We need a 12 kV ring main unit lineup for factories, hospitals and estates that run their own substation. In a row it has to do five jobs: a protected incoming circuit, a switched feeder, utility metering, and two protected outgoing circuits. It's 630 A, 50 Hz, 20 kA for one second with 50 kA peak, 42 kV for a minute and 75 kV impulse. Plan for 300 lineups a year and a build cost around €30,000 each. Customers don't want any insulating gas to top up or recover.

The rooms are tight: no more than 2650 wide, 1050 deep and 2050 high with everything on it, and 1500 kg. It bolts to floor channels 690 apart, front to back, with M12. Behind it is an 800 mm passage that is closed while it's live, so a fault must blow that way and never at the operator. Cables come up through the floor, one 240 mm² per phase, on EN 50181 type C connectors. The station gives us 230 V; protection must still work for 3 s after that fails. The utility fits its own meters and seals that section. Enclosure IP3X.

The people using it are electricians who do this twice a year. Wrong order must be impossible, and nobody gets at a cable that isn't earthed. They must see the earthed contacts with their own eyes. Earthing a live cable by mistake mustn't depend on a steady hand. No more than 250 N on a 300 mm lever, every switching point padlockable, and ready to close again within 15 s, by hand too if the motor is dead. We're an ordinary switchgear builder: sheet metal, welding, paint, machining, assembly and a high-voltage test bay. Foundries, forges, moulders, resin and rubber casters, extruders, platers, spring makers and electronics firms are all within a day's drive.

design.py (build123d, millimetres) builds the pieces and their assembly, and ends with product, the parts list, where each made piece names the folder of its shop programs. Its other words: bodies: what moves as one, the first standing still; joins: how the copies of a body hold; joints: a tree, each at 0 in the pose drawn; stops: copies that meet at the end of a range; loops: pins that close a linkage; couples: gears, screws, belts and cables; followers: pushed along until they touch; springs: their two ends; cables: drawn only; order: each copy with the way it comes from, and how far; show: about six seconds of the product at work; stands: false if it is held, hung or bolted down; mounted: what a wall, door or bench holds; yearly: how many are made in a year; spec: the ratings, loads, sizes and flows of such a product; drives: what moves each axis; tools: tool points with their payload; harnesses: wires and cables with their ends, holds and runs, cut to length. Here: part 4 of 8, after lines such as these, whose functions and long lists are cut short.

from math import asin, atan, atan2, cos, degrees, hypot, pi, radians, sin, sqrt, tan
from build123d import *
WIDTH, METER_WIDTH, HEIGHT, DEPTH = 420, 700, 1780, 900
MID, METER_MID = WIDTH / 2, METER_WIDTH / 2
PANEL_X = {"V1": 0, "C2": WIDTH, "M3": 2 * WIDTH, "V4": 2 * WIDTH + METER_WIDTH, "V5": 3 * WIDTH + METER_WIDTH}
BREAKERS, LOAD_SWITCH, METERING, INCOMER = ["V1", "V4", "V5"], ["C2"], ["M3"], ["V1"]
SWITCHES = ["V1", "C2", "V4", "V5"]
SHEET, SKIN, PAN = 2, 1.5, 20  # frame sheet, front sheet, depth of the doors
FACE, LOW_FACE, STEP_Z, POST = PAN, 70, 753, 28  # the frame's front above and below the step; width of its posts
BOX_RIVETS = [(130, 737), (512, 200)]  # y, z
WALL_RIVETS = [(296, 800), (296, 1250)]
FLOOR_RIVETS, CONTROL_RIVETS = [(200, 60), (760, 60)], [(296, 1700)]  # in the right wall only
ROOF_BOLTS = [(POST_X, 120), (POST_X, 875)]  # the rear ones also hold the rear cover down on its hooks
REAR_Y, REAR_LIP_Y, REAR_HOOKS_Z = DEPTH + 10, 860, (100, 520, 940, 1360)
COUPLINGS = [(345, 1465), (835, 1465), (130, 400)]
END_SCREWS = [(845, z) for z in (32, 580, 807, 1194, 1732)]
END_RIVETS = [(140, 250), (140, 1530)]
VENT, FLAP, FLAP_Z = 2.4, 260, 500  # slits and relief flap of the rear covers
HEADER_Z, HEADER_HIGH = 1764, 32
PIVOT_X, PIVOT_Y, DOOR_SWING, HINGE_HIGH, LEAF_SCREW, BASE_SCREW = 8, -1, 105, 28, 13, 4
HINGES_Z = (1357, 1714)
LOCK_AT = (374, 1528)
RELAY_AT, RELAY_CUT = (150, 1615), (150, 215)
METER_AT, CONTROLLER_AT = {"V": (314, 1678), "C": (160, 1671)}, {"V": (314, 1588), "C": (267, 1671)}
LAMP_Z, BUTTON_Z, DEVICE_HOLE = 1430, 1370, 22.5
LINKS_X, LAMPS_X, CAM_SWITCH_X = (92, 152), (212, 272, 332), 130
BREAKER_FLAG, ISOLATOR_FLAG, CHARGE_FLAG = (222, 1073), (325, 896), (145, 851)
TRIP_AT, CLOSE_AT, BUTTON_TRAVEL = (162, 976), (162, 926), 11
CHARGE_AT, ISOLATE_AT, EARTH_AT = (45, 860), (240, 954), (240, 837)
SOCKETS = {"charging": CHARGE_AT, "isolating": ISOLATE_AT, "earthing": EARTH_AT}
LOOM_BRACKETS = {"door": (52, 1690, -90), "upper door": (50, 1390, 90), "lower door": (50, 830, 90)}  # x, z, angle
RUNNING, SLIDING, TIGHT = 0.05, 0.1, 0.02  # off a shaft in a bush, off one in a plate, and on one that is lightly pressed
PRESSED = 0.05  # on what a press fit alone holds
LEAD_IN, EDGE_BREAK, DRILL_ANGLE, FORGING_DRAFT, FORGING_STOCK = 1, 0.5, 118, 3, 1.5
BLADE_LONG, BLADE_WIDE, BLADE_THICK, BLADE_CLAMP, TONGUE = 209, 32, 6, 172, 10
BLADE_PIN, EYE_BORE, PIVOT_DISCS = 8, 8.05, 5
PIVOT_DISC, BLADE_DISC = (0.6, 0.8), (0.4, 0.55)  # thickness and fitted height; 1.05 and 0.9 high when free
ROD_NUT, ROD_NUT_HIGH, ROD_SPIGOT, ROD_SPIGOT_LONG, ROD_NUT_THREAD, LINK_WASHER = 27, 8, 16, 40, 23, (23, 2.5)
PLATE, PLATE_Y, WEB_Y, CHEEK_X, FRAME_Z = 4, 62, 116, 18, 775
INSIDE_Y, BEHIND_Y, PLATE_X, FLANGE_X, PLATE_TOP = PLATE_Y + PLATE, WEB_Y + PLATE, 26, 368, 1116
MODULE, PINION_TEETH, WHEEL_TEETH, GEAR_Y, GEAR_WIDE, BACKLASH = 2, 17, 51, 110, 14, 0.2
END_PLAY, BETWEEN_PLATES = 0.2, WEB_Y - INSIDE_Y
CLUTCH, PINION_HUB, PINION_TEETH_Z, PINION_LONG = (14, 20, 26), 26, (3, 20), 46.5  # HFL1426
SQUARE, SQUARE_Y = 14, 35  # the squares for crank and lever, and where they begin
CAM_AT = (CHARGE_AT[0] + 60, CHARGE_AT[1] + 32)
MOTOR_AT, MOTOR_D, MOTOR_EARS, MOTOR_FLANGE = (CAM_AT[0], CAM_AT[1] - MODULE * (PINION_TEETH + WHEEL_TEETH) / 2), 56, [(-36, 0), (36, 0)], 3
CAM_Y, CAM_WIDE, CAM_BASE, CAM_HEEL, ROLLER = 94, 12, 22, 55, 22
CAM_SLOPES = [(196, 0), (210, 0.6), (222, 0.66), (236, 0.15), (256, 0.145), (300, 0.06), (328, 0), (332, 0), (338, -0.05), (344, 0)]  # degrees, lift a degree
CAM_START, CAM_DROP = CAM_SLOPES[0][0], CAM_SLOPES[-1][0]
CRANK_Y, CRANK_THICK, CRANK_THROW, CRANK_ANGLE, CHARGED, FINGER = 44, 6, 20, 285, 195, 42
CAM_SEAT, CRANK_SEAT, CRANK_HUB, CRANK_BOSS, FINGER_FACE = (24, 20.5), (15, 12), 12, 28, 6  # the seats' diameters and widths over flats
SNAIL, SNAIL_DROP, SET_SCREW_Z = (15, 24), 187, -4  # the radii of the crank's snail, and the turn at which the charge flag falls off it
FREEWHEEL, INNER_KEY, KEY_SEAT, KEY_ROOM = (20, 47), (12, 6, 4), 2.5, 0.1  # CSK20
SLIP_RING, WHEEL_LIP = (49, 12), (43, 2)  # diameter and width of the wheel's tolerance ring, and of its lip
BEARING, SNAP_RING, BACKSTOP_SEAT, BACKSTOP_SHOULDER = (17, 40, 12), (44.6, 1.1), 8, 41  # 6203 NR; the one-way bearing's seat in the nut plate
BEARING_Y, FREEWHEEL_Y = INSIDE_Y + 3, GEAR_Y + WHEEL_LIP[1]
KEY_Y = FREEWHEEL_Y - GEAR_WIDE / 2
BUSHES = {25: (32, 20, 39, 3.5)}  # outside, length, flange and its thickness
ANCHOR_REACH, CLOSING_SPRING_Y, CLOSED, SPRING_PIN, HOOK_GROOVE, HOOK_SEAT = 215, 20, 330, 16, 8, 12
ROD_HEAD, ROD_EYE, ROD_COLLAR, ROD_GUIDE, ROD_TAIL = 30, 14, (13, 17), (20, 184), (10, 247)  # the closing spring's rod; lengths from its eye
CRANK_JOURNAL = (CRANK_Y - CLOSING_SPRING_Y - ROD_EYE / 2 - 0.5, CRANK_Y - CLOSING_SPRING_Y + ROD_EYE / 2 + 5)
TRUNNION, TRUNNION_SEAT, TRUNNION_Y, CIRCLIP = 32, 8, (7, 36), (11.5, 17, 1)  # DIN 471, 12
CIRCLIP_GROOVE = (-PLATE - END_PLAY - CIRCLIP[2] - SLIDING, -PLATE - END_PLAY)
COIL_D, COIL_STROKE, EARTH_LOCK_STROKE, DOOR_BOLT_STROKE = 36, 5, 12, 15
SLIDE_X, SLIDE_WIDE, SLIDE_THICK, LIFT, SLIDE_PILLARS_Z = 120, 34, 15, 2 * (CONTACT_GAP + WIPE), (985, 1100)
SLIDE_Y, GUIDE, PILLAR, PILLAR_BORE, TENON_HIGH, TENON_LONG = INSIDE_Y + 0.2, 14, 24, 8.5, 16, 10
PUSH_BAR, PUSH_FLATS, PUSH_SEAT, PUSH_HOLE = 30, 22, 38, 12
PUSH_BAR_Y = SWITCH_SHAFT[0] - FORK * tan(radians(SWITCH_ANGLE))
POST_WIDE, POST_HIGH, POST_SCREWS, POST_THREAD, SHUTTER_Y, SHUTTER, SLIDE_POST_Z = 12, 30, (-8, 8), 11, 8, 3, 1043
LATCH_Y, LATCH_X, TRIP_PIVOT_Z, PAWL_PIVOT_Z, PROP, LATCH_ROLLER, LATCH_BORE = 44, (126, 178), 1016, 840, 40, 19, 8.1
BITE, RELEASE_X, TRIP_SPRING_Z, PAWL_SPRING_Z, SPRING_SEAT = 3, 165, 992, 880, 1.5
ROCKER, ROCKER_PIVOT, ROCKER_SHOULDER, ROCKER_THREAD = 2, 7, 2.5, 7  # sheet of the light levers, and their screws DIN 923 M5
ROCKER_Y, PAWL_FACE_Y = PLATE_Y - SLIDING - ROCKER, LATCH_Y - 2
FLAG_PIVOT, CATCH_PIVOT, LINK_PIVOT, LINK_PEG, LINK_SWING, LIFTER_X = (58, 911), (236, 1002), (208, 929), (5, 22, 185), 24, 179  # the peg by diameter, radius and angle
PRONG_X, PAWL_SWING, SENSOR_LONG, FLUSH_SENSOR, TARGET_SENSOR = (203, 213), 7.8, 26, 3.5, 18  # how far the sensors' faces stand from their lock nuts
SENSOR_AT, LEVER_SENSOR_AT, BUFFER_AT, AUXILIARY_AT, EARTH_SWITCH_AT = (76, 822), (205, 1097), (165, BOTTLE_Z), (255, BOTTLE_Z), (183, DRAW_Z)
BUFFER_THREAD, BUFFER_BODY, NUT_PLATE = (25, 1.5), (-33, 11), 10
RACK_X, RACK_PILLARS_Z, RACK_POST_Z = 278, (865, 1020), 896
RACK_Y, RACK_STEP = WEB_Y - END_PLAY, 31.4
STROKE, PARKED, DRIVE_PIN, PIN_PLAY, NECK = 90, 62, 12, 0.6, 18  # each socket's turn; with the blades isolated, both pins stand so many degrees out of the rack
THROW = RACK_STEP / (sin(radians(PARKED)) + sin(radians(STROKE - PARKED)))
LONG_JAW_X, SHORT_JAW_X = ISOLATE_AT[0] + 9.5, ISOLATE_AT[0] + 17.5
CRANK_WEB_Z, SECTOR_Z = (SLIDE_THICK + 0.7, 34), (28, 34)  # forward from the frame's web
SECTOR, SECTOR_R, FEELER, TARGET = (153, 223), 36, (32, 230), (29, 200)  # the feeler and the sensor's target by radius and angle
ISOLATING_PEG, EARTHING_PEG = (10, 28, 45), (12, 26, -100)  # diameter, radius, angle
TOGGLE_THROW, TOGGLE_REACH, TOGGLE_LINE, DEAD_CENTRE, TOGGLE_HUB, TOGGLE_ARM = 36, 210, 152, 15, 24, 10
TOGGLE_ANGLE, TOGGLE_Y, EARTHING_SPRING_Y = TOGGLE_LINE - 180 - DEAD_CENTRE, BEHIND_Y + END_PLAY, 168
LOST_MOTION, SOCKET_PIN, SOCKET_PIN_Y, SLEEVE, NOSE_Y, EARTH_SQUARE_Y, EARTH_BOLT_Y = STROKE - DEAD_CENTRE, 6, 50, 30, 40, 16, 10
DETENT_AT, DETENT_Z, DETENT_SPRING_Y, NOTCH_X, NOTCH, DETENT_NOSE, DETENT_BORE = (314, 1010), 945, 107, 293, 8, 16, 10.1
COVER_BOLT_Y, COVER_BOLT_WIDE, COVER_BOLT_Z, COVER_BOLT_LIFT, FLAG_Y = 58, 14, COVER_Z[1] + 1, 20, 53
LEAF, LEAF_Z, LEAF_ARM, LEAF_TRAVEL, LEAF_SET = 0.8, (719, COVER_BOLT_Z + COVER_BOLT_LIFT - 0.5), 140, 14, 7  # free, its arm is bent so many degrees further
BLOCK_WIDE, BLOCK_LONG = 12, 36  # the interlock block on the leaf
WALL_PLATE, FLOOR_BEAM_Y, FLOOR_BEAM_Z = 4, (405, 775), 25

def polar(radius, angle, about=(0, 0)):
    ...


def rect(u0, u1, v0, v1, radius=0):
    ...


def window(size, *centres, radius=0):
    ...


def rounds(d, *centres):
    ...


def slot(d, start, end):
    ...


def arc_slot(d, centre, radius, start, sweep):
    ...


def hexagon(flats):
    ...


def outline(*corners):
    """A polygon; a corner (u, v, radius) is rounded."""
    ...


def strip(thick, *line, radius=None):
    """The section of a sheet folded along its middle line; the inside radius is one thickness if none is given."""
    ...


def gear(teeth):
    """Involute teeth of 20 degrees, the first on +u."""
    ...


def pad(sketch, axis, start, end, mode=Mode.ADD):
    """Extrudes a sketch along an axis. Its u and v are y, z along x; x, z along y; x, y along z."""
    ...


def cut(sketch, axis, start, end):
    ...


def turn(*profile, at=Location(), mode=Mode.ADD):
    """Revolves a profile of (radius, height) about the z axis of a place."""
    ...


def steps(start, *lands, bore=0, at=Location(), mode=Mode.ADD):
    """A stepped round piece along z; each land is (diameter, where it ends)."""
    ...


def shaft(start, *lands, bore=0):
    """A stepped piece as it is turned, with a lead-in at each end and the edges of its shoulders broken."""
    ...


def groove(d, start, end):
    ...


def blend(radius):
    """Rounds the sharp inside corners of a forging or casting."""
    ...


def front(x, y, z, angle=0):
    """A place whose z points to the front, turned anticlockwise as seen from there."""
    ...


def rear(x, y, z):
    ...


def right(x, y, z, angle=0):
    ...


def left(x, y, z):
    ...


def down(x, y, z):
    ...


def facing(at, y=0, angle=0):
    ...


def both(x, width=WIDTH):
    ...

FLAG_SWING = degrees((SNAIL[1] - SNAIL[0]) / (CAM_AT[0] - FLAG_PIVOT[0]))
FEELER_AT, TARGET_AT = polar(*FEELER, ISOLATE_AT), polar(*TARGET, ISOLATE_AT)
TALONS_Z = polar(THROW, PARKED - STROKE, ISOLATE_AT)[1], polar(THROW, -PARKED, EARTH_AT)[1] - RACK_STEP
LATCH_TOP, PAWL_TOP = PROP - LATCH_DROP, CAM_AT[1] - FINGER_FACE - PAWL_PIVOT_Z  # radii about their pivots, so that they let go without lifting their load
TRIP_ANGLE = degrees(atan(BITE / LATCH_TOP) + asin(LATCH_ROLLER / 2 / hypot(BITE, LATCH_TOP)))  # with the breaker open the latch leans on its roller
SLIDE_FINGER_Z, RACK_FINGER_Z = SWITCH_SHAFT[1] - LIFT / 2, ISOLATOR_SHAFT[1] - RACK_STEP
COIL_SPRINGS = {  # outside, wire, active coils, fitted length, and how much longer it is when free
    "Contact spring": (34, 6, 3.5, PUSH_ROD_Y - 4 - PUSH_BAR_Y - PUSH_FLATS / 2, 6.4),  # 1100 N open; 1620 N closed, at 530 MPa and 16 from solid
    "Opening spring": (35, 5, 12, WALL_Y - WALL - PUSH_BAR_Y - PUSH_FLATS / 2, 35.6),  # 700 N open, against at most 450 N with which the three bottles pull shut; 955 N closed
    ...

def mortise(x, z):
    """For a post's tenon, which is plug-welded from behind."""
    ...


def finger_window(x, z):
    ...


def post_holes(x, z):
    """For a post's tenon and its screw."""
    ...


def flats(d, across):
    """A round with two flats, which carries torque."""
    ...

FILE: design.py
def cam_shaft_seats():
    """Diameter, from and to of the ground seats of both clutches, cam, bearing and crank; z runs forward from the frame's web."""
    cam, crank = WEB_Y - CAM_Y, WEB_Y - CRANK_Y
    return [(FREEWHEEL[0] + TIGHT, -13, WEB_Y - FREEWHEEL_Y + GEAR_WIDE), (CAM_SEAT[0] + PRESSED, cam, cam + CAM_WIDE),
            (BEARING[0], WEB_Y - BEARING_Y, crank - CRANK_HUB), (CRANK_SEAT[0] + TIGHT, crank - CRANK_HUB, crank + CRANK_THICK)]


def cam_shaft_blank(stock=0):
    seats = cam_shaft_seats()
    clutches, cam, bearing, crank = [(round(d) + stock if stock else d, end) for d, _, end in seats]
    with BuildPart() as blank:
        shaft(seats[0][1], clutches, (28, seats[1][1]), cam, (20, seats[2][1]), bearing, crank)
    return blank.part


def make_cam_shaft():
    long, wide, _ = INNER_KEY
    key = WEB_Y - KEY_Y
    with BuildPart() as cam_shaft:
        add(cam_shaft_blank())
        for (d, across), start in ((CAM_SEAT, WEB_Y - CAM_Y), (CRANK_SEAT, WEB_Y - CRANK_Y - CRANK_HUB)):
            cut(rounds(d + 2) - window((across + TIGHT, 2 * d)), "z", start, WEB_Y)
        cut(slot(wide, (0, key - (long - wide) / 2), (0, key + (long - wide) / 2)), "y", FREEWHEEL[0] / 2 - KEY_SEAT, FREEWHEEL[0])
    return cam_shaft.part


def cam_flank(off=0, step=2):
    """Points of the lobe, or of a curve so far outside it."""
    slopes = [s0 + (s1 - s0) * (angle - a0) / (a1 - a0) for (a0, s0), (a1, s1) in zip(CAM_SLOPES, CAM_SLOPES[1:]) for angle in range(a0, a1, step)] + [0]
    lifts = [step * (sum(slopes[:k]) + slope / 2) for k, slope in enumerate(slopes)]
    share, flank = LIFT / max(lifts), []
    for k, (lift, slope) in enumerate(zip(lifts, slopes)):
        angle, reach = 90 + CAM_START + k * step, CAM_BASE + ROLLER / 2 + share * lift
        flank.append(polar(off - ROLLER / 2, angle - degrees(atan(degrees(share * slope) / reach)), polar(reach, angle)))
    return flank


def make_closing_cam():
    """It turns clockwise under the roller: a dwell while the spring is charged, a quick rise over the gap (the contacts meet at 0.7 m/s),
    a slow one through the wipe, on which the spring outweighs the load at every angle, and a ramp down toward the latch.
    It can't stall, and always leaves the slide free to trip."""
    flank, heel = cam_flank(), polar(CAM_BASE, CAM_HEEL)
    with BuildPart() as cam:
        with BuildSketch():
            with BuildLine():
                ThreePointArc(heel, polar(CAM_BASE, 180), flank[0])
                Spline(*flank, tangents=[polar(1, 180 + CAM_START), polar(1, 180 + CAM_DROP)])
                Line(flank[-1], heel)
            make_face()
        extrude(amount=CAM_WIDE, dir=(0, 0, 1))
        cut(flats(*CAM_SEAT), "z", 0, CAM_WIDE)
    return cam.part


def over_teeth(teeth):
    return MODULE * (teeth + 2)


def hobbed(teeth, start, end):
    cut(rounds(over_teeth(teeth) + 2) - gear(teeth), "z", start, end)


def charging_wheel_blank():
    with BuildPart() as blank:
        steps(0, (over_teeth(WHEEL_TEETH), GEAR_WIDE), bore=WHEEL_LIP[0])
        cut(rounds(SLIP_RING[0] - PRESSED), "z", 0, GEAR_WIDE - WHEEL_LIP[1])
        chamfer(blank.edges().filter_by(GeomType.CIRCLE).group_by(SortBy.RADIUS)[1].sort_by(Axis.Z)[0], EDGE_BREAK)
    return blank.part


def make_charging_wheel():
    """Charging takes 28 N m. Once the crank stands on the pawl, the ring in this bore slips at 39 N m, under what the clutches bear, whether hand or motor goes on."""
    with BuildPart() as wheel:
        add(charging_wheel_blank())
        hobbed(WHEEL_TEETH, 0, GEAR_WIDE)
    return wheel.part


def pinion_blank():
    with BuildPart() as blank:
        steps(0, (PINION_HUB, PINION_TEETH_Z[0]), (over_teeth(PINION_TEETH), PINION_TEETH_Z[1]), (PINION_HUB, PINION_LONG), bore=CLUTCH[1] - TIGHT)
        chamfer(blank.edges().filter_by(GeomType.CIRCLE).group_by(SortBy.RADIUS)[0].sort_by(Axis.Z)[0], EDGE_BREAK)
    return blank.part


def make_pinion():
    """Motor and hand crank each drive one through a roller clutch, so neither turns the other. Its long hub is shut in by the front plate."""
    with BuildPart() as pinion:
        add(pinion_blank())
        hobbed(PINION_TEETH, *PINION_TEETH_Z)
    return pinion.part


def squared():
    """The square for a crank or lever, on a shaft whose z runs forward from the frame's web."""
    cut(rounds(2 * SQUARE) - window((SQUARE, SQUARE)), "z", WEB_Y - SQUARE_Y, WEB_Y)

def charging_shaft_blank(stock=0):
    """The clutch's rollers run on its hardened and ground middle."""
    with BuildPart() as blank:
        shaft(-PLATE - 2, (12 - SLIDING, END_PLAY), (CLUTCH[0] + stock, BETWEEN_PLATES - MOTOR_FLANGE), (24, BETWEEN_PLATES - END_PLAY), (20 - SLIDING, WEB_Y - SHUTTER_Y - SHUTTER - 1))
    return blank.part


def make_charging_shaft():
    with BuildPart() as charging:
        add(charging_shaft_blank())
        squared()
    return charging.part


def drive_journals(start, end):
    """Diameter, from and to of the journals of the isolating and earthing shafts."""
    return (16 - SLIDING, start, END_PLAY), (20 - SLIDING, BETWEEN_PLATES - END_PLAY, end)


def drive_shaft_features(start, end, angle, peg, peg_y, stock):
    """A shaft with a crank pin for its talon in the rack, and a peg that runs between two stops in the front plate."""
    (rear_d, _, neck), (front_d, shoulder, _) = drive_journals(start, end)
    pin, (peg_d, *peg_at) = polar(THROW, angle), peg
    steps(start, (rear_d + stock, neck), (NECK, CRANK_WEB_Z[0]), (24, shoulder), (front_d + stock, end))
    pad(slot(DRIVE_PIN + 2, (0, 0), pin), "z", *CRANK_WEB_Z)
    pad(rounds(DRIVE_PIN, pin), "z", 1, CRANK_WEB_Z[0])
    pad(slot(peg_d + 2, (0, 0), polar(*peg_at)), "z", SECTOR_Z[0], shoulder - 0.5)
    pad(rounds(peg_d, polar(*peg_at)), "z", shoulder - 0.5, WEB_Y - peg_y)


def make_isolating_shaft(stock=0):
    """Between its stops its sector stands behind the pawl's feeler, so the breaker can't be released; in the load switch a sensor sees the boss."""
    first, last = SECTOR
    with BuildPart() as isolating:
        drive_shaft_features(-PLATE - 2, WEB_Y - SHUTTER_Y + 1, PARKED - STROKE, ISOLATING_PEG, PLATE_Y + END_PLAY, stock)
        pad(outline((0, 0), polar(2 * SECTOR_R, first), polar(2 * SECTOR_R, last)) & rounds(2 * SECTOR_R), "z", *SECTOR_Z)
        pad(rounds(10, polar(*TARGET)), "z", CRANK_WEB_Z[0], SECTOR_Z[0])
        squared()
    return isolating.part


def make_earthing_shaft(stock=0):
    """Its peg also works the cover bolt."""
    (d, across), seat = CRANK_SEAT, WEB_Y - TOGGLE_Y
    with BuildPart() as earthing:
        drive_shaft_features(seat, WEB_Y - NOSE_Y, -PARKED, EARTHING_PEG, COVER_BOLT_Y, stock)
        pad(flats(d + PRESSED + stock, across + stock), "z", seat - TOGGLE_HUB, seat)
        steps(-SLEEVE, (SOCKET_PIN - TIGHT, SLEEVE), at=socket_pin_place(), mode=Mode.SUBTRACT)
    return earthing.part


def socket_pin_place():
    return Rot(0, 0, -LOST_MOTION / 2) * right(0, 0, WEB_Y - SOCKET_PIN_Y)


def make_earthing_socket(stock=0):
    """The lever turns the shaft by this sleeve as far as the spring's dead centre. Then the cross pin runs ahead in the two windows, whatever the hand does."""
    start, end, pin = WEB_Y - COVER_BOLT_Y + 2 * END_PLAY, WEB_Y - SQUARE_Y, WEB_Y - SOCKET_PIN_Y
    apex = (-SOCKET_PIN / 2 / sin(radians(LOST_MOTION / 2)), 0)
    with BuildPart() as socket:
        turn((10 - stock / 2, start), (SLEEVE / 2, start), (SLEEVE / 2, end, 2), (0, end), (0, WEB_Y - NOSE_Y + END_PLAY), (10 - stock / 2, WEB_Y - NOSE_Y + END_PLAY))
        pad(window((SQUARE, SQUARE), radius=1), "z", end, WEB_Y - EARTH_SQUARE_Y)
        for angle in (0, 180):
            fan = outline(apex, polar(SLEEVE, -LOST_MOTION / 2, apex), polar(SLEEVE, LOST_MOTION / 2, apex))
            cut(Rot(0, 0, angle) * fan, "z", pin - SOCKET_PIN / 2 - SLIDING, pin + SOCKET_PIN / 2 + SLIDING)
    return socket.part


def hook_groove(at):
    """The seat of the earthing spring's hook, round a pin along z of a place."""
    revolve(at * (Plane.XZ * rounds(HOOK_GROOVE, ((HOOK_SEAT + HOOK_GROOVE) / 2, 0))), Axis.Z.located(at), mode=Mode.SUBTRACT)


def snail():
    """Its step comes under the charge flag 7 degrees past dead centre, where the spring already carries the crank on to the pawl."""
    (low, high), step = SNAIL, 90 + SNAIL_DROP
    with BuildSketch() as sketch:
        with BuildLine():
            CenterArc((0, 0), low, step, 23)
            ThreePointArc(polar(low, step + 23), polar((low + high) / 2, step + 93), polar(high, step + 163))
            CenterArc((0, 0), high, step + 163, 197)
            Line(polar(high, step), polar(low, step))
        make_face()
    return sketch.sketch


def make_spring_crank(stock=0):
    """Carries the pin for the closing spring's rod, the finger that the pawl holds, and the snail for the charge flag."""
    pin, (shoulder, end), journal = polar(CRANK_THROW, CRANK_ANGLE), CRANK_JOURNAL, (SPRING_PIN - SLIDING + stock) / 2
    with BuildPart() as crank:
        pad(snail(), "z", -CRANK_HUB, CRANK_THICK)
        pad(slot(24, (0, 0), pin), "z", 0, CRANK_THICK)
        pad(Rot(0, 0, CHARGED) * outline((0, -FINGER_FACE), (FINGER, -FINGER_FACE), (FINGER, 2, 3), (0, 12)), "z", 0, CRANK_THICK)
        turn((0, 0), (11.5, 0), (11.5, CRANK_THICK), (10, CRANK_THICK, 1), (10, shoulder), (journal, shoulder), (journal, end + 6.5 - journal), (6.5, end), (0, end), at=Pos(*pin))
        cut(flats(*CRANK_SEAT), "z", -CRANK_HUB, CRANK_THICK)
        cut(rounds(4, (0, SET_SCREW_Z)), "x", 0, CRANK_BOSS)  # set screw on the shaft's flat
    return crank.part


def spring_rod_blank():
    with BuildPart() as blank:
        shaft(-ROD_COLLAR[0], (ROD_HEAD, ROD_COLLAR[1]), ROD_GUIDE, (ROD_TAIL[0] - SLIDING, ROD_TAIL[1]))
    return blank.part


def make_spring_rod():
    """The closing spring is pressed between its collar and the trunnion, through which its tail slides. Its eye runs greased on the crank's pin."""
    with BuildPart() as rod:
        add(spring_rod_blank())
        cut(rounds(2 * ROD_HEAD) - window((2 * ROD_HEAD, ROD_EYE)), "z", -ROD_COLLAR[0], ROD_COLLAR[0])
        cut(rounds(SPRING_PIN), "y", -ROD_EYE, ROD_EYE)
    return rod.part


def trunnion_blank():
    nose, neck = TRUNNION_Y
    with BuildPart() as blank:
        shaft(-PLATE - 5, (12 - SLIDING, 0), (SPRING_PIN, WEB_Y - neck), (TRUNNION, WEB_Y - nose))
        groove(CIRCLIP[0], *CIRCLIP_GROOVE)
    return blank.part


def make_spring_trunnion():
    """It swivels in the frame's web and the front plate, which share the closing spring's thrust; the rod runs along its x."""
    level = WEB_Y - CLOSING_SPRING_Y
    with BuildPart() as trunnion:
        add(trunnion_blank())
        cut(rect(-TRUNNION, -TRUNNION_SEAT, -TRUNNION, TRUNNION), "z", WEB_Y - TRUNNION_Y[1], WEB_Y)
        cut(rounds(ROD_TAIL[0], (0, level)), "x", -TRUNNION, TRUNNION)
    return trunnion.part


def make_charge_flag():
    """Its nose lies on the crank's snail by its own weight. Fallen, it shows three bars in the fascia's window, and covers the sensor that stops the motor."""
    (x, z), (flag_x, flag_z), sheet = CAM_AT, CHARGE_FLAG, (ROCKER_Y, ROCKER_Y + ROCKER)
    level, face, nose, fold, top, bridge = ROCKER_Y + ROCKER / 2, SHUTTER_Y + ROCKER / 2, x - ROCKER / 2, x + 10, z + BEARING[1] / 2 + 21, (z - 66, z - 50)
    fallen = Pos(*FLAG_PIVOT) * Rot(0, 0, FLAG_SWING) * Pos(*FLAG_PIVOT).inverse()
    with BuildPart() as flag:
        pad(outline((x - 59, z + 27, 5), (x - 59, z + 11, 8), (x - 20, z - 52, 5), (x - 20, z - 75, 2), (fold - 8, z - 75, 2), (fold - 8, z), (x - 8, z), (x - 8, top), (x - 22, top, 8)), "y", *sheet)
        cut(slot(BEARING[1] + 4, CAM_AT, tuple((fallen * Pos(*CAM_AT)).position)[:2]), "y", *sheet)  # the bearing's ring is its upper stop
        pad(strip(ROCKER, (x - 10, level), (nose, level), (nose, CRANK_Y + 3)), "z", top - 9, top)
        pad(rect(CRANK_Y + 3, CRANK_Y + CRANK_HUB - 2, z + SNAIL[1], top), "x", x - ROCKER, x)
        pad(strip(ROCKER, (fold - 10, level), (fold, level), (fold, face), (flag_x - 10, face)), "z", *bridge)
        pad(outline((flag_x - 14, bridge[0]), (flag_x + 24, flag_z - 4, 4), (flag_x + 24, flag_z + 28, 4), (flag_x - 14, flag_z + 28, 4)), "y", SHUTTER_Y, SHUTTER_Y + ROCKER)
        for mark in (window((12, 2), CHARGE_FLAG), fallen * window((2, 6), *[(flag_x + u, flag_z) for u in (-5, 0, 5)])):  # discharged, charged
            cut(mark, "y", SHUTTER_Y, SHUTTER_Y + ROCKER)
        cut(rounds(ROCKER_PIVOT + 0.2, FLAG_PIVOT), "y", *sheet)
    return flag.part


def make_lever_catch():
    """It hangs against the isolating shaft's square. A lever's socket wedges it aside by 4 or more, and its heel then stands behind the pawl's prong;
    in the load switch its tail leaves the sensor that frees the motor."""
    (x, z), (pivot_x, pivot_z), (tail_x, tail_z) = ISOLATE_AT, CATCH_PIVOT, LEVER_SENSOR_AT
    level, heel, side, square, tip = ROCKER_Y + ROCKER / 2, PRONG_X[1] + 1, x - 11, x - SQUARE / 2, SHUTTER_Y + SHUTTER + 1.5
    with BuildPart() as catch:
        pad(outline((heel, z + 6), (side, z + 6), (side, pivot_z - 22, 10), (pivot_x + 10, pivot_z - 6, 8), (pivot_x + 10, pivot_z + 6, 8), (tail_x + 10, tail_z + 8, 3), (tail_x - 3, tail_z + 8, 2),
                    (tail_x - 3, pivot_z - 22, 10)), "y", ROCKER_Y, ROCKER_Y + ROCKER)
        pad(strip(ROCKER, (level, z + 8), (level, z), (PAWL_FACE_Y + 5, z)), "x", heel, side)
        pad(outline((heel + 8, PAWL_FACE_Y + 6), (heel + 8, tip, 1), (square - 7, tip, 1), (square, tip + 9, 4), (square, SQUARE_Y - 2, 1), (side, SQUARE_Y - 2), (side, PAWL_FACE_Y + 6)),
            "z", z - ROCKER / 2, z + ROCKER / 2)
        cut(rounds(ROCKER_PIVOT + 0.2, CATCH_PIVOT), "y", ROCKER_Y, ROCKER_Y + ROCKER)
    return catch.part


def make_close_link():
    """It covers the hole in the pawl, so that the button can push that. The closing shutter lifts it: the pawl springs back over the button's rod,
    and the link can only fall in again with the breaker open and the button let go."""
    (x, z), (pivot_x, pivot_z), (peg, radius, angle) = CLOSE_AT, LINK_PIVOT, LINK_PEG
    back, ear = PAWL_FACE_Y - SLIDING, z + 16
    with BuildPart() as link:
        pad(outline((x - 11, z - 5, 2), (x + 9, z - 5, 3), (x + 19, z - 16, 4), (pivot_x - 14, z - 16, 6), (pivot_x + 8, pivot_z - 6, 6), (pivot_x + 8, ear - 5, 6), (x - 11, ear - 5, 4)), "y", back - ROCKER, back)
        pad(strip(ROCKER, (back - ROCKER / 2, ear - 7), (back - ROCKER / 2, ear), (SHUTTER_Y + 7, ear)), "x", LIFTER_X - 7, LIFTER_X + 5)
        cut(rounds(ROCKER_PIVOT + 0.2, LINK_PIVOT), "y", back - ROCKER, back)
        cut(arc_slot(peg + END_PLAY, LINK_PIVOT, radius, angle, LINK_SWING), "y", back - ROCKER, back)
    return link.part


def make_toggle_crank():
    """On the earthing shaft's rear end, where its spring can pass over the axis; z runs forward from its hub's face."""
    pin, hook = polar(TOGGLE_THROW, TOGGLE_ANGLE), TOGGLE_Y - EARTHING_SPRING_Y
    with BuildPart() as crank:
        pad(rounds(CRANK_BOSS), "z", -TOGGLE_HUB, 0)
        pad(slot(22, (0, 0), pin), "z", -TOGGLE_HUB, TOGGLE_ARM - TOGGLE_HUB)
        pad(rounds(SPRING_PIN, pin), "z", hook - 14, -TOGGLE_HUB)
        fillet(crank.edges().filter_by(GeomType.CIRCLE).filter_by(lambda edge: abs(edge.radius - SPRING_PIN / 2) < 0.01), 1.5)
        hook_groove(Pos(*pin, hook))
        cut(flats(*CRANK_SEAT), "z", -TOGGLE_HUB, 0)
    return crank.part


def make_anchor_pin():
    """Shut in between the frame's web and the front plate, which share the earthing spring's pull."""
    hook = EARTHING_SPRING_Y - INSIDE_Y
    with BuildPart() as pin:
        shaft(-PLATE - 2, (12 - SLIDING, 0), (20, WEB_Y - INSIDE_Y), (SPRING_PIN, hook + 14))
        hook_groove(Pos(0, 0, hook))
    return pin.part


def make_latch_clevis():
    (x0, x1), base = LATCH_X, PLATE_Y - PLATE / 2
    with BuildPart() as clevis:
        pad(strip(PLATE, (x0 - PLATE / 2, LATCH_Y - 10), (x0 - PLATE / 2, base), (x1 + PLATE / 2, base), (x1 + PLATE / 2, LATCH_Y - 10)), "z", -10, 10)
        cut(rounds(8 - TIGHT, (LATCH_Y, 0)), "x", x0 - PLATE, x1 + PLATE)
    return clevis.part


def latch_features(low, high, spring_z):
    """The hub of a latch along x, the release plate that button and solenoid push on opposite sides of it, and the pip for its spring."""
    pad(rounds(14), "x", LATCH_X[0] + 0.5, LATCH_X[1] - 0.5)
    pad(rect(RELEASE_X - 11, RELEASE_X + 8, low, high, 3), "y", -2, 2)
    turn((0, 2), (4, 2), (2.5, 7), (0, 7), at=rear(RELEASE_X, 0, spring_z))
    blend(0.8)


def make_trip_latch():
    """It props the slide against 2.9 kN, and lets go with 2.3 N m."""
    lean = tan(radians(TRIP_ANGLE))
    with BuildPart() as latch:
        latch_features(TRIP_AT[1] - TRIP_PIVOT_Z - 6, PROP + 6, TRIP_SPRING_Z - TRIP_PIVOT_Z - 1)
        prop = outline((-4, -5), (4, 4), (BITE - (LATCH_TOP - 12) * lean, 12, 3), (BITE + lean, LATCH_TOP + 1), (-5, LATCH_TOP + 1), (-17, 10, 6))
        pad(prop & rounds(2 * LATCH_TOP), "x", LATCH_X[0] + 1, LATCH_X[0] + 12)
        cut(rounds(LATCH_BORE), "x", *LATCH_X)
    return latch.part


def make_closing_pawl():
    """Its feeler reaches through the front plate, and passes the isolating shaft's sector only at the ends of that stroke. Its prong passes the lever catch only with the lever out."""
    feeler, button, pivot, peg = [(x, z - PAWL_PIVOT_Z) for x, z in (FEELER_AT, CLOSE_AT, LINK_PIVOT, polar(*LINK_PEG[1:], LINK_PIVOT))]
    with BuildPart() as pawl:
        latch_features(-PROP - 6, button[1], PAWL_SPRING_Z - PAWL_PIVOT_Z)
        for part in (rounds(26, button), slot(12, button, feeler), rect(*PRONG_X, pivot[1] - 4, ISOLATE_AT[1] + 4 - PAWL_PIVOT_Z, 2)):
            pad(part, "y", -2, 2)
        pad(rounds(6, feeler), "y", 2, WEB_Y - SECTOR_Z[1] - LATCH_Y - 0.7)
        pad(rounds(LINK_PEG[0], peg), "y", -5, -2)
        pad(outline((-1, 0), (6, 0), (6, PAWL_TOP + 1), (-BITE, PAWL_TOP + 1), (-1, PAWL_TOP - 20)) & rounds(2 * PAWL_TOP), "x", CAM_AT[0] + FINGER - 9, CAM_AT[0] + FINGER + 2)
        cut(rounds(14, button), "y", -2, 2)
        cut(rounds(5, pivot), "y", -2, 2)
        cut(rounds(LATCH_BORE), "x", *LATCH_X)
    return pawl.part


def rack_openings():
    """The two guides, and the window of the isolator crank's finger."""
    return [slot(GUIDE, (RACK_X, z - 2 * RACK_STEP), (RACK_X, z)) for z in RACK_PILLARS_Z] + [finger_window(RACK_X, RACK_FINGER_Z)]


def rack_edge():
    """Down its left side. Each talon has a long jaw, which the parked pin stops, and a short one, which passes that pin.
    The plain edge between them keeps the earthing pin out in service, and the isolating pin out when earthed."""
    (upper, lower), half, root = TALONS_Z, (DRIVE_PIN + PIN_PLAY) / 2, ISOLATE_AT[0] + THROW + DRIVE_PIN / 2 + 0.5
    return [(LONG_JAW_X, upper + half), (root, upper + half, 5), (root, upper - half, 5), (SHORT_JAW_X, upper - half, 1),
            (SHORT_JAW_X, lower + half, 1), (root, lower + half, 5), (root, lower - half, 5), (LONG_JAW_X, lower - half)]


def make_rack():
    back, low, top = NOTCH_X + NOTCH, TALONS_Z[1] - 19, RACK_FINGER_Z + 20
    notches = [(NOTCH_X, z, 6) if k % 2 else (back, z) for k in range(7) for z in [DETENT_Z + RACK_STEP * (k - 5) / 2]]
    with BuildPart() as rack:
        pad(outline((LONG_JAW_X, low), (back, low), *notches, (back, top, 5), (LONG_JAW_X, top, 5), *rack_edge()), "z", 0, SLIDE_THICK)
        for opening in rack_openings():
            cut(opening, "z", 0, SLIDE_THICK)
        mortise(RACK_X, RACK_POST_Z)
    return rack.part


def make_cover_bolt():
    """Its foot stands over the cable cover, which then can't be lifted off its hooks. The parked earthing shaft's peg holds it down, past its dead centre;
    the rack's post lifts it by its hook as the blades reach earth. It slides on that shaft's nose and in the shelf."""
    (x0, x1), (x, z), (peg, radius, _) = both(MID - COVER_BOLT_WIDE / 2), EARTH_AT, EARTHING_PEG
    under, over = z - radius - peg / 2 - PIN_PLAY, z - radius + peg / 2 + 4
    arm, hook = RACK_X + 10, RACK_POST_Z + POST_HIGH / 2 + 2 * RACK_STEP - COVER_BOLT_LIFT
    with BuildPart() as bolt:
        pad(outline((x0, COVER_BOLT_Z, 1), (x1, COVER_BOLT_Z, 1), (x1, STEP_Z + 6, 4), (arm + 10, under - 8, 4), (arm + 10, hook + 10, 4), (RACK_X - 4, hook + 10, 2),
                    (RACK_X - 4, hook, 1), (arm, hook, 2), (arm, over + 10, 4), (x + 21, over + 10, 4), (x + 21, z + 21, 8), (x0, z + 21, 8)), "z", 0, SHUTTER)
        cut(slot(20 + SLIDING, (x, over), (x, z - SLIDING)), "z", 0, SHUTTER)
        cut(rect(x - 12, x + radius + peg / 2 + 1, under, over, 2), "z", 0, SHUTTER)
    return bolt.part


def flag_features():
    (flag_x, flag_z), level = ISOLATOR_FLAG, FLAG_Y + SHUTTER / 2
    low, high, fold = RACK_POST_Z - POST_HIGH / 2, RACK_POST_Z + POST_HIGH / 2, flag_x - 20
    pad(strip(SHUTTER, (RACK_X - 10, level), (fold, level), (fold, SHUTTER_Y + SHUTTER / 2), (flag_x, SHUTTER_Y + SHUTTER / 2)), "z", low, high)
    pad(rect(flag_x - 12, flag_x + 12, flag_z - 75, high, 3), "y", SHUTTER_Y, SHUTTER_Y + SHUTTER)
    for k, mark in enumerate((window((3, 12)), window((12, 3)), outline((-6, 4), (0, -6), (6, 4)))):  # service, isolated, earthed
        cut(Pos(flag_x, flag_z - k * RACK_STEP) * mark, "y", SHUTTER_Y, SHUTTER_Y + SHUTTER)
    for hole in post_holes(RACK_X, RACK_POST_Z):
        cut(hole, "y", FLAG_Y, FLAG_Y + SHUTTER)


def make_position_flag():
    """Rides on the rack, and shows the isolator's position."""
    with BuildPart() as flag:
        flag_features()
    return flag.part


def make_crank_blind():
    """The load switch's position flag. That switch has no pawl to block, so an arm covers its crank's socket unless the isolator is in service."""
    (x, z), level, wide, top = CHARGE_AT, FLAG_Y + SHUTTER / 2, 14, RACK_POST_Z + POST_HIGH / 2
    riser, bridge, drop, low, fold = RACK_X - 10, EARTH_AT[1] + 18, 200, 802, x + 15  # the arm dips under the crank's snail
    with BuildPart() as blind:
        flag_features()
        pad(outline((riser, top), (riser - wide, top, 3), (riser - wide, bridge + wide, 3), (drop - wide, bridge + wide, 3), (drop - wide, low, 3), (fold + 22, low, 3), (fold + 22, low + wide),
                    (fold + 8, low + wide), (fold + 8, low - wide, 3), (drop, low - wide, 3), (drop, bridge, 3), (riser, bridge, 3)), "y", FLAG_Y, FLAG_Y + SHUTTER)
        pad(strip(SHUTTER, (fold + 22, level), (fold, level), (fold, SHUTTER_Y + SHUTTER / 2), (x, SHUTTER_Y + SHUTTER / 2)), "z", low, low + wide)
        pad(rect(x - 14, x + 7, z - 70, z - 14, 3), "y", SHUTTER_Y, SHUTTER_Y + SHUTTER)
    return blind.part


def make_interlock_leaf():
    """It presses the interlock block against the cable cover."""
    root, knee, toe = LOW_FACE + SHEET + LEAF / 2, MID - LEAF_ARM, MID - (BLOCK_WIDE + LEAF) / 2
    with BuildPart() as leaf:
        pad(strip(LEAF, (POST + 4, root), (knee - LEAF_TRAVEL, root), (knee, root + LEAF_TRAVEL), (toe, root + LEAF_TRAVEL), (toe, LOW_FACE + BLOCK_LONG), radius=4 * LEAF), "z", *LEAF_Z)
    return leaf.part


def make_interlock_block():
    """The cable cover holds it back, hung or lifted. With the cover off it slides under the raised bolt, and the cable stays earthed:
    it bears 1.8 kN from a forced lever on the sill of the lintel's slot, and with its heel under the lintel's flange."""
    (low, high), heel, back = LEAF_Z, LOW_FACE + SHEET + LEAF_TRAVEL + 2, LOW_FACE + BLOCK_LONG
    with BuildPart() as block:
        pad(outline((LOW_FACE, low, 1), (back, low, 1), (back, STEP_Z - SHEET - 0.3, 1), (heel, STEP_Z - SHEET - 0.3, 2), (heel, high, 1), (LOW_FACE, high, 1)), "z", -BLOCK_WIDE / 2, BLOCK_WIDE / 2)
    return block.part


def make_detent_lever():
    arm = DETENT_Z - DETENT_AT[1]
    nose = NOTCH_X + DETENT_NOSE / 2 * hypot(1, 2 * NOTCH / RACK_STEP) - DETENT_AT[0]
    with BuildPart() as lever:
        pad(rounds(20), "z", 0, SLIDE_THICK)
        pad(outline((-7, 0), (-4, arm - 12, 3), (8, arm - 12, 3), (8, 0)), "z", 0, SLIDE_THICK)
        pad(slot(DETENT_NOSE, (nose, arm), (-1, arm)), "z", 0, SLIDE_THICK)
        turn((0, 0), (4, 0), (3, 14, 1.5), (0, 14), at=right(8, arm, RACK_Y - DETENT_SPRING_Y))  # guides the spring
        blend(0.6)
        cut(rounds(DETENT_BORE), "z", 0, SLIDE_THICK)
    return lever.part


def make_spring(name):
    outer, wire, _, fitted, _ = COIL_SPRINGS[name]
    with BuildPart() as spring:
        steps(0, (outer, fitted), bore=outer - 2 * wire)
    return spring.part


def make_contact_spring():
    return make_spring("Contact spring")


def make_opening_spring():
    return make_spring("Opening spring")


def make_closing_spring():
    return make_spring("Closing spring")


def make_earthing_spring():
    outer, wire, _, fitted, _ = COIL_SPRINGS["Earthing spring"]
    hook = outer - wire
    with BuildPart() as spring:
        steps(hook - wire, (outer, fitted - hook + wire), bore=hook - wire)
        for z in both(hook / 2, fitted):
            pad(rounds(hook, (0, z)) - rounds(hook - wire + 1, (0, z)), "y", -wire / 4, wire / 4)
    return spring.part


def make_trip_spring():
    return make_spring("Trip spring")


def make_pawl_spring():
    return make_spring("Pawl spring")


def make_detent_spring():
    return make_spring("Detent spring")


def make_motor_case():
    """Its flange lies before the frame's web, so it is changed from the front."""
    face = PLATE + MOTOR_FLANGE
    with BuildPart() as case:
        steps(-150, (52, -61.5), (MOTOR_D, PLATE), (MOTOR_D + 4, face))
        pad(slot(16, *MOTOR_EARS), "z", PLATE, face)
        cut(rounds(CLUTCH[0] + 0.2), "z", -10, face)
        cut(rounds(5.5, *MOTOR_EARS), "z", PLATE, face)
    return case.part


def make_motor_shaft():
    """With the roller clutch that it is sold with, whose cup overruns it under the hand crank"""
    (d, cup, long), start = CLUTCH, PLATE + MOTOR_FLANGE + END_PLAY + EDGE_BREAK
    with BuildPart() as shaft:
        steps(-10, (d, start), (cup, start + long))
    return shaft.part


def make_roller_clutch():
    bore, outside, long = CLUTCH
    with BuildPart() as clutch:
        steps(0, (outside, long), bore=bore + RUNNING)
    return clutch.part


def make_solenoid_case():
    with BuildPart() as case:
        steps(-42, (COIL_D, 0), (16, 8))
        cut(rounds(6.1), "z", -20, 8)
    return case.part


def make_solenoid_plunger():
    with BuildPart() as plunger:
        steps(-20, (6, INSIDE_Y - LATCH_Y - 2))
    return plunger.part


def make_position_switch_case():
    with BuildPart() as case:
        pad(window((18, 30), radius=2), "z", -28, 0)
        steps(0, (12, 8))
        cut(rounds(6.1), "z", -10, 8)
    return case.part


def make_position_switch_plunger():
    tip = PUSH_BAR_Y - PUSH_BAR / 2 - WEB_Y
    with BuildPart() as plunger:
        steps(-9, (6, tip))
    return plunger.part


def make_sensor(reach):
    with BuildPart() as sensor:
        steps(-reach, (12, SENSOR_LONG - reach))
        pad(hexagon(17), "z", 0, 4)  # the lock nut that keeps its depth set
    return sensor.part


def make_buffer():
    with BuildPart() as buffer:
        steps(BUFFER_BODY[0], (BUFFER_THREAD[0], BUFFER_BODY[1]), (12, PUSH_BAR_Y - PUSH_BAR / 2 - BEHIND_Y))
        pad(hexagon(32), "z", 0, 6)
    return buffer.part


def make_track_roller(d, wide, stud, long):
    with BuildPart() as roller:
        steps(-long, (stud, 0), (stud + 5, 0.8), (d, 0.8 + wide))
        cut(hexagon(4), "z", wide - 3, wide + 0.8)
    return roller.part


def make_backstop():
    bore, outside = FREEWHEEL
    with BuildPart() as clutch:
        steps(0, (outside, GEAR_WIDE), bore=bore)
    return clutch.part


def make_freewheel():
    _, wide, high = INNER_KEY
    with BuildPart() as clutch:
        add(make_backstop())
        cut(rect(-wide / 2, wide / 2, 0, FREEWHEEL[0] / 2 - KEY_SEAT + high + KEY_ROOM), "z", 0, GEAR_WIDE)
    return clutch.part


def make_slip_ring():
    with BuildPart() as ring:
        steps(0, SLIP_RING, bore=FREEWHEEL[1] - PRESSED)
    return ring.part


def make_ball_bearing():
    (bore, outside, wide), ring = BEARING, BEARING_Y - INSIDE_Y
    with BuildPart() as bearing:
        steps(0, (outside, ring - SNAP_RING[1]), (SNAP_RING[0], ring), (outside, wide), bore=bore)
    return bearing.part


# ---------------------------------------------------------------- standard parts

HEXAGONS = {6: (10, 4, 5.2), 8: (13, 5.3, 6.8), 10: (16, 6.4, 8.4), 12: (18, 7.5, 10.8), 16: (24, 10, 14.8)}  # flats, head, nut


def make_hex_bolt(d, long):
    with BuildPart() as bolt:
        steps(-long, (d, 0))
        pad(hexagon(HEXAGONS[d][0]), "z", 0, HEXAGONS[d][1])
    return bolt.part


def make_seal_bolt():
    """Holds the metering panel's roof, and at the rear its cover too. The utility's wire goes through the heads."""
    with BuildPart() as bolt:
        add(make_hex_bolt(8, 12))
        cut(rounds(2, (0, 2.7)), "y", -8, 8)
    return bolt.part


def make_nut(d, collar=0):
    across, _, high = HEXAGONS[d]
    with BuildPart() as nut:
        pad(hexagon(across), "z", 0, high)
        if collar:
            steps(high, (across - 1, high + collar))
        cut(rounds(d), "z", 0, high + collar)
    return nut.part


def flanged_head():  # DIN 6921 and 6923, M8
    turn((0, 0), (9, 0), (9, 1.2), (6, 2.5), (0, 2.5))
    pad(hexagon(13), "z", 0, 8)


def make_flange_bolt():
    with BuildPart() as bolt:
        flanged_head()
        steps(-20, (8, 0))
    return bolt.part


def make_flange_nut():
    with BuildPart() as nut:
        flanged_head()
        cut(rounds(8), "z", 0, 8)
    return nut.part


def make_cap_screw(d, long):
    head, key = {8: (13, 6), 10: (16, 8)}[d]
    with BuildPart() as screw:
        steps(-long, (d, 0), (head, d))
        cut(hexagon(key), "z", 0.45 * d, d)
    return screw.part


def make_button_screw(d, long):
    head, high, key = {5: (9.5, 2.75, 3), 8: (14, 4.4, 5)}[d]
    with BuildPart() as screw:
        turn((0, -long), (d / 2, -long), (d / 2, 0), (head / 2, 0), (head / 2, 0.15 * high), (0.6 * key, high), (0, high))
        cut(hexagon(key), "z", 0.4 * high, high)
    return screw.part


def make_pan_screw(d, long, point=0):
    head, high = {4: (8, 3.1), 4.8: (9.1, 4), 5: (9.5, 3.7), 6.3: (12, 5.2)}[d]
    tip = [(0.5, -long), (d / 2, point - long)] if point else [(d / 2, -long)]
    with BuildPart() as screw:
        turn((0, -long), *tip, (d / 2, 0), (head / 2, 0), (head / 2, high, high / 2), (0, high))
        for size in ((d, 1), (1, d)):
            cut(window(size), "z", high / 2, high)
    return screw.part


def make_shoulder_screw(d, long):  # ISO 7379
    stud, stud_long, head, high, key = {8: (6, 11, 13, 5.5, 4), 10: (8, 13, 16, 7, 5)}[d]
    with BuildPart() as screw:
        steps(-stud_long, (stud, 0), (d, long), (head, long + high))
        cut(hexagon(key), "z", long + 0.4 * high, long + high)
    return screw.part


def make_lever_screw():  # DIN 923
    with BuildPart() as screw:
        steps(-ROCKER_THREAD, (5, 0), (ROCKER_PIVOT, ROCKER_SHOULDER), (11, ROCKER_SHOULDER + 2.7))
        cut(window((12, 1.2)), "z", ROCKER_SHOULDER + 1.4, ROCKER_SHOULDER + 2.7)
    return screw.part


def make_circlip():
    root, outside, thick = CIRCLIP
    with BuildPart() as clip:
        steps(0, (outside, thick), bore=root)
        cut(rect(0, outside, -1, 1), "z", 0, thick)
    return clip.part


def make_set_screw():
    with BuildPart() as screw:
        steps(-8, (4, 0))
        cut(hexagon(2), "z", -2.5, 0)
    return screw.part


def make_key(long, wide, high):  # DIN 6885 A
    with BuildPart() as key:
        pad(slot(wide, ((wide - long) / 2, 0), ((long - wide) / 2, 0)), "z", 0, high)
    return key.part


def make_rivet(grip):
    with BuildPart() as rivet:
        turn((1, 0), (4.5, 0), (2.4, -2.1 * tan(radians(30))), (2.4, -grip), (3.5, -grip), (3.5, -grip - 3), (1, -grip - 3))
    return rivet.part


def make_terminal_bolt():
    with BuildPart() as bolt:
        steps(-27, (12, 0), (29, 3))
        pad(hexagon(18), "z", 3, 10.5)
    return bolt.part


def make_disc_spring(thick, high, discs=1):
    """Stacked in series, as they are pressed."""
    with BuildPart() as stack:
        for k in range(discs):
            rim, bore = (k * high + lift for lift in ((high - thick, 0) if k % 2 else (0, high - thick)))
            turn((8, rim), (8, rim + thick), (7.5, rim + thick), (4.6, bore + thick), (4.1, bore + thick), (4.1, bore), (4.6, bore), (7.5, rim))
    return stack.part


def make_pivot_screw():
    with BuildPart() as screw:
        add(make_shoulder_screw(BLADE_PIN, 20))
        add(Pos(0, 0, TONGUE + BLADE_THICK) * make_disc_spring(*PIVOT_DISC, PIVOT_DISCS))
        steps(TONGUE + BLADE_THICK, (BLADE_PIN + 0.4, 20))
    return screw.part


def make_blade_screw():
    with BuildPart() as screw:
        add(Pos(0, 0, BLADE_DISC[1]) * make_button_screw(8, 25))
        add(down(0, 0, BLADE_DISC[1]) * make_disc_spring(*BLADE_DISC))
        steps(0, (BLADE_PIN + 0.4, BLADE_DISC[1]))
    return screw.part


def on_washer(fastener, d, thick):
    """A screw with a captive conical washer, drawn pressed flat."""
    with BuildPart() as screw:
        add(Pos(0, 0, thick) * fastener)
        steps(0, (d, thick))
    return screw.part


def make_link_washer():  # DIN 6796, pressed flat
    with BuildPart() as washer:
        steps(0, LINK_WASHER, bore=10.5)
    return washer.part


def make_pin(d, start, end):
    with BuildPart() as pin:
        steps(start, (d, end))
        chamfer(pin.edges().filter_by(GeomType.CIRCLE), 0.6)
    return pin.part


def make_bush(bore):
    outside, long, flange, thick = BUSHES[bore]
    with BuildPart() as bush:
        steps(thick - long, (outside + PRESSED, 0), (flange, thick), bore=bore)
    return bush.part


# ---------------------------------------------------------------- where the copies stand

PLACES = {}


def fit(piece, panels, *places, body=None, lot=None):
    """Puts copies into each of the panels. body: what they move with; lot: what they are fitted with."""
    for panel in panels:
        for place in places:
            entries = PLACES.setdefault(piece, [])
            entries.append({"name": f"{piece}-{len(entries) + 1}", "panel": panel, "body": body, "lot": lot, "place": Pos(PANEL_X[panel], 0, 0) * place})


def copies(piece, shape):
    return [entry["place"] * shape for entry in PLACES[piece]]


def of(panel, *pieces, lot=None):
    """The names of a panel's copies of these pieces."""
    return [e["name"] for piece in pieces for e in PLACES.get(piece, []) if e["panel"] == panel and lot in (None, e["lot"])]


HOME, PHASES, RUNS = Location(), ("L1", "L2", "L3"), ("Long", "Middle", "Short")

def lidded(p):
    """The sockets that have a lid. The incomer's earthing socket has the electromagnetic lock instead."""
    return {f"{name} lid": at for name, at in SOCKETS.items() if not (p in INCOMER and at == EARTH_AT)}


def fit_cabinets():
    for piece in ("Left wall", "Floor pan", "Cable box", "Lintel", "Pole wall", "Control box", "Roof", "Rear cover"):
        fit(piece, SWITCHES, HOME)
    for piece in ("Metering left wall", "Metering floor", "Floor beam", "Meter box", "Transformer deck", "Metering roof", "Metering rear cover"):
        fit(piece, METERING, HOME)
    fit("Right wall", SWITCHES, Pos(WIDTH, 0, 0))
    fit("Metering right wall", METERING, Pos(METER_WIDTH, 0, 0))
    for piece, holes in (("Rivet", BOX_RIVETS), ("Long rivet", WALL_RIVETS)):
        fit(piece, SWITCHES, *[left(0, y, z) for y, z in holes], lot="left")
        fit(piece, SWITCHES, *[right(WIDTH, y, z) for y, z in holes], lot="right")
    fit("Rivet", SWITCHES, *[right(WIDTH, y, z) for y, z in FLOOR_RIVETS + CONTROL_RIVETS], lot="right")
    fit("Flap guard", METERING, front(METER_MID, REAR_Y - SHEET, FLAP_Z))
    for piece, panels, width in (("Roof bolt", SWITCHES, WIDTH), ("Seal bolt", METERING, METER_WIDTH)):
        fit(piece, panels, *[Pos(x, y, HEIGHT + SHEET * (y > REAR_LIP_Y)) for edge, y in ROOF_BOLTS for x in both(edge, width)])
    for before, panel in zip(PANEL_X, list(PANEL_X)[1:]):
        for k, (y, z) in enumerate(COUPLINGS):
            plate, lot = (WALL_PLATE, "upper coupling") if k < 2 else (0, "lower coupling")
            fit("Flange bolt", [panel], left(-SHEET - plate * (before in METERING), y, z), lot=lot)
            if plate and panel in METERING:
                fit("Flange nut", [panel], right(SHEET + plate, y, z), lot=lot)
    for piece, panel, x, outward, way in (("Left end sheet", SWITCHES[0], 0, left, -1), ("Right end sheet", SWITCHES[-1], WIDTH, right, 1)):
        fit(piece, [panel], Pos(x, 0, 0))
        fit("Tapping screw", [panel], *[outward(x + way * SHEET, y, z) for y, z in END_SCREWS], lot=piece)
        fit("Rivet", [panel], *[outward(x + way * SHEET, y, z) for y, z in END_RIVETS], lot=piece)


def fit_hinges(panels, heights, door):
    x, z, angle = LOOM_BRACKETS[door]
    fit("Loom bracket", panels, rear(x, SKIN, z) * Rot(0, 0, angle), body=door, lot=door)
    for z in heights:
        fit("Hinge base", panels, Pos(PIVOT_X, PIVOT_Y, z), lot=door)
        fit("Hinge leaf", panels, Pos(PIVOT_X, PIVOT_Y, z), body=door, lot=door)
        fit("Hinge screw", panels, rear(PIVOT_X + LEAF_SCREW, SKIN, z), body=door, lot=door)
        fit("Hinge screw", panels, rear(PIVOT_X + BASE_SCREW, FACE + SHEET, z), lot=f"{door} post")


def fit_control_doors():
    fit_hinges(SWITCHES, HINGES_Z, "door")
    for kind, panels, door, columns in (("V", BREAKERS, "Breaker door", LAMPS_X), ("C", LOAD_SWITCH, "Switch door", LAMPS_X[:2])):
        fit(door, panels, HOME, body="door")
        fit("Ammeter", panels, facing(METER_AT[kind]), body="door")
        fit("Ammeter screen", panels, facing(METER_AT[kind]) * Pos(0, 8, 7), body="door")
        fit("Humidity controller", panels, facing(CONTROLLER_AT[kind]), body="door")
        for lamp, x in zip(("Red lamp", "Green lamp", "Yellow lamp"), columns):
            fit(lamp, panels, front(x, 0, LAMP_Z), body="door")
        fit("Device nut", panels, rear(CAM_SWITCH_X, SKIN, BUTTON_Z), *[rear(x, SKIN, z) for x in columns for z in (LAMP_Z, BUTTON_Z)], body="door")
    fit("Header plate", SWITCHES, front(MID, 0, HEADER_Z), body="door")
    fit("Relay", BREAKERS, facing(RELAY_AT), body="door")
    fit("Relay screen", BREAKERS, facing(RELAY_AT) * Pos(0, 40, 6), body="door")
    fit("Trip link", BREAKERS, *[front(x, 0, LAMP_Z) for x in LINKS_X], body="door")
    for cap, body, x in zip(("Green cap", "Red cap"), ("on key", "off key"), LAMPS_X):
        fit("Push button body", SWITCHES, front(x, 0, BUTTON_Z, 90), body="door", lot=f"{body} cover")
        fit("Flip cover", SWITCHES, front(x, 0, BUTTON_Z, 90), body=f"{body} cover", lot=f"{body} cover")
        fit(cap, SWITCHES, front(x, 0, BUTTON_Z), body=body)
    fit("Cam switch body", SWITCHES, front(CAM_SWITCH_X, 0, BUTTON_Z), body="door")
    fit("Cam switch knob", SWITCHES, front(CAM_SWITCH_X, 0, BUTTON_Z, -45), body="remote knob")
    fit("Selector body", BREAKERS, front(LAMPS_X[2], 0, BUTTON_Z), body="door")
    fit("Selector knob", BREAKERS, front(LAMPS_X[2], 0, BUTTON_Z, -45), body="motor knob")
    fit("Lock housing", SWITCHES, facing(LOCK_AT), body="door")
    fit("Lock cam", SWITCHES, facing(LOCK_AT), body="lock")
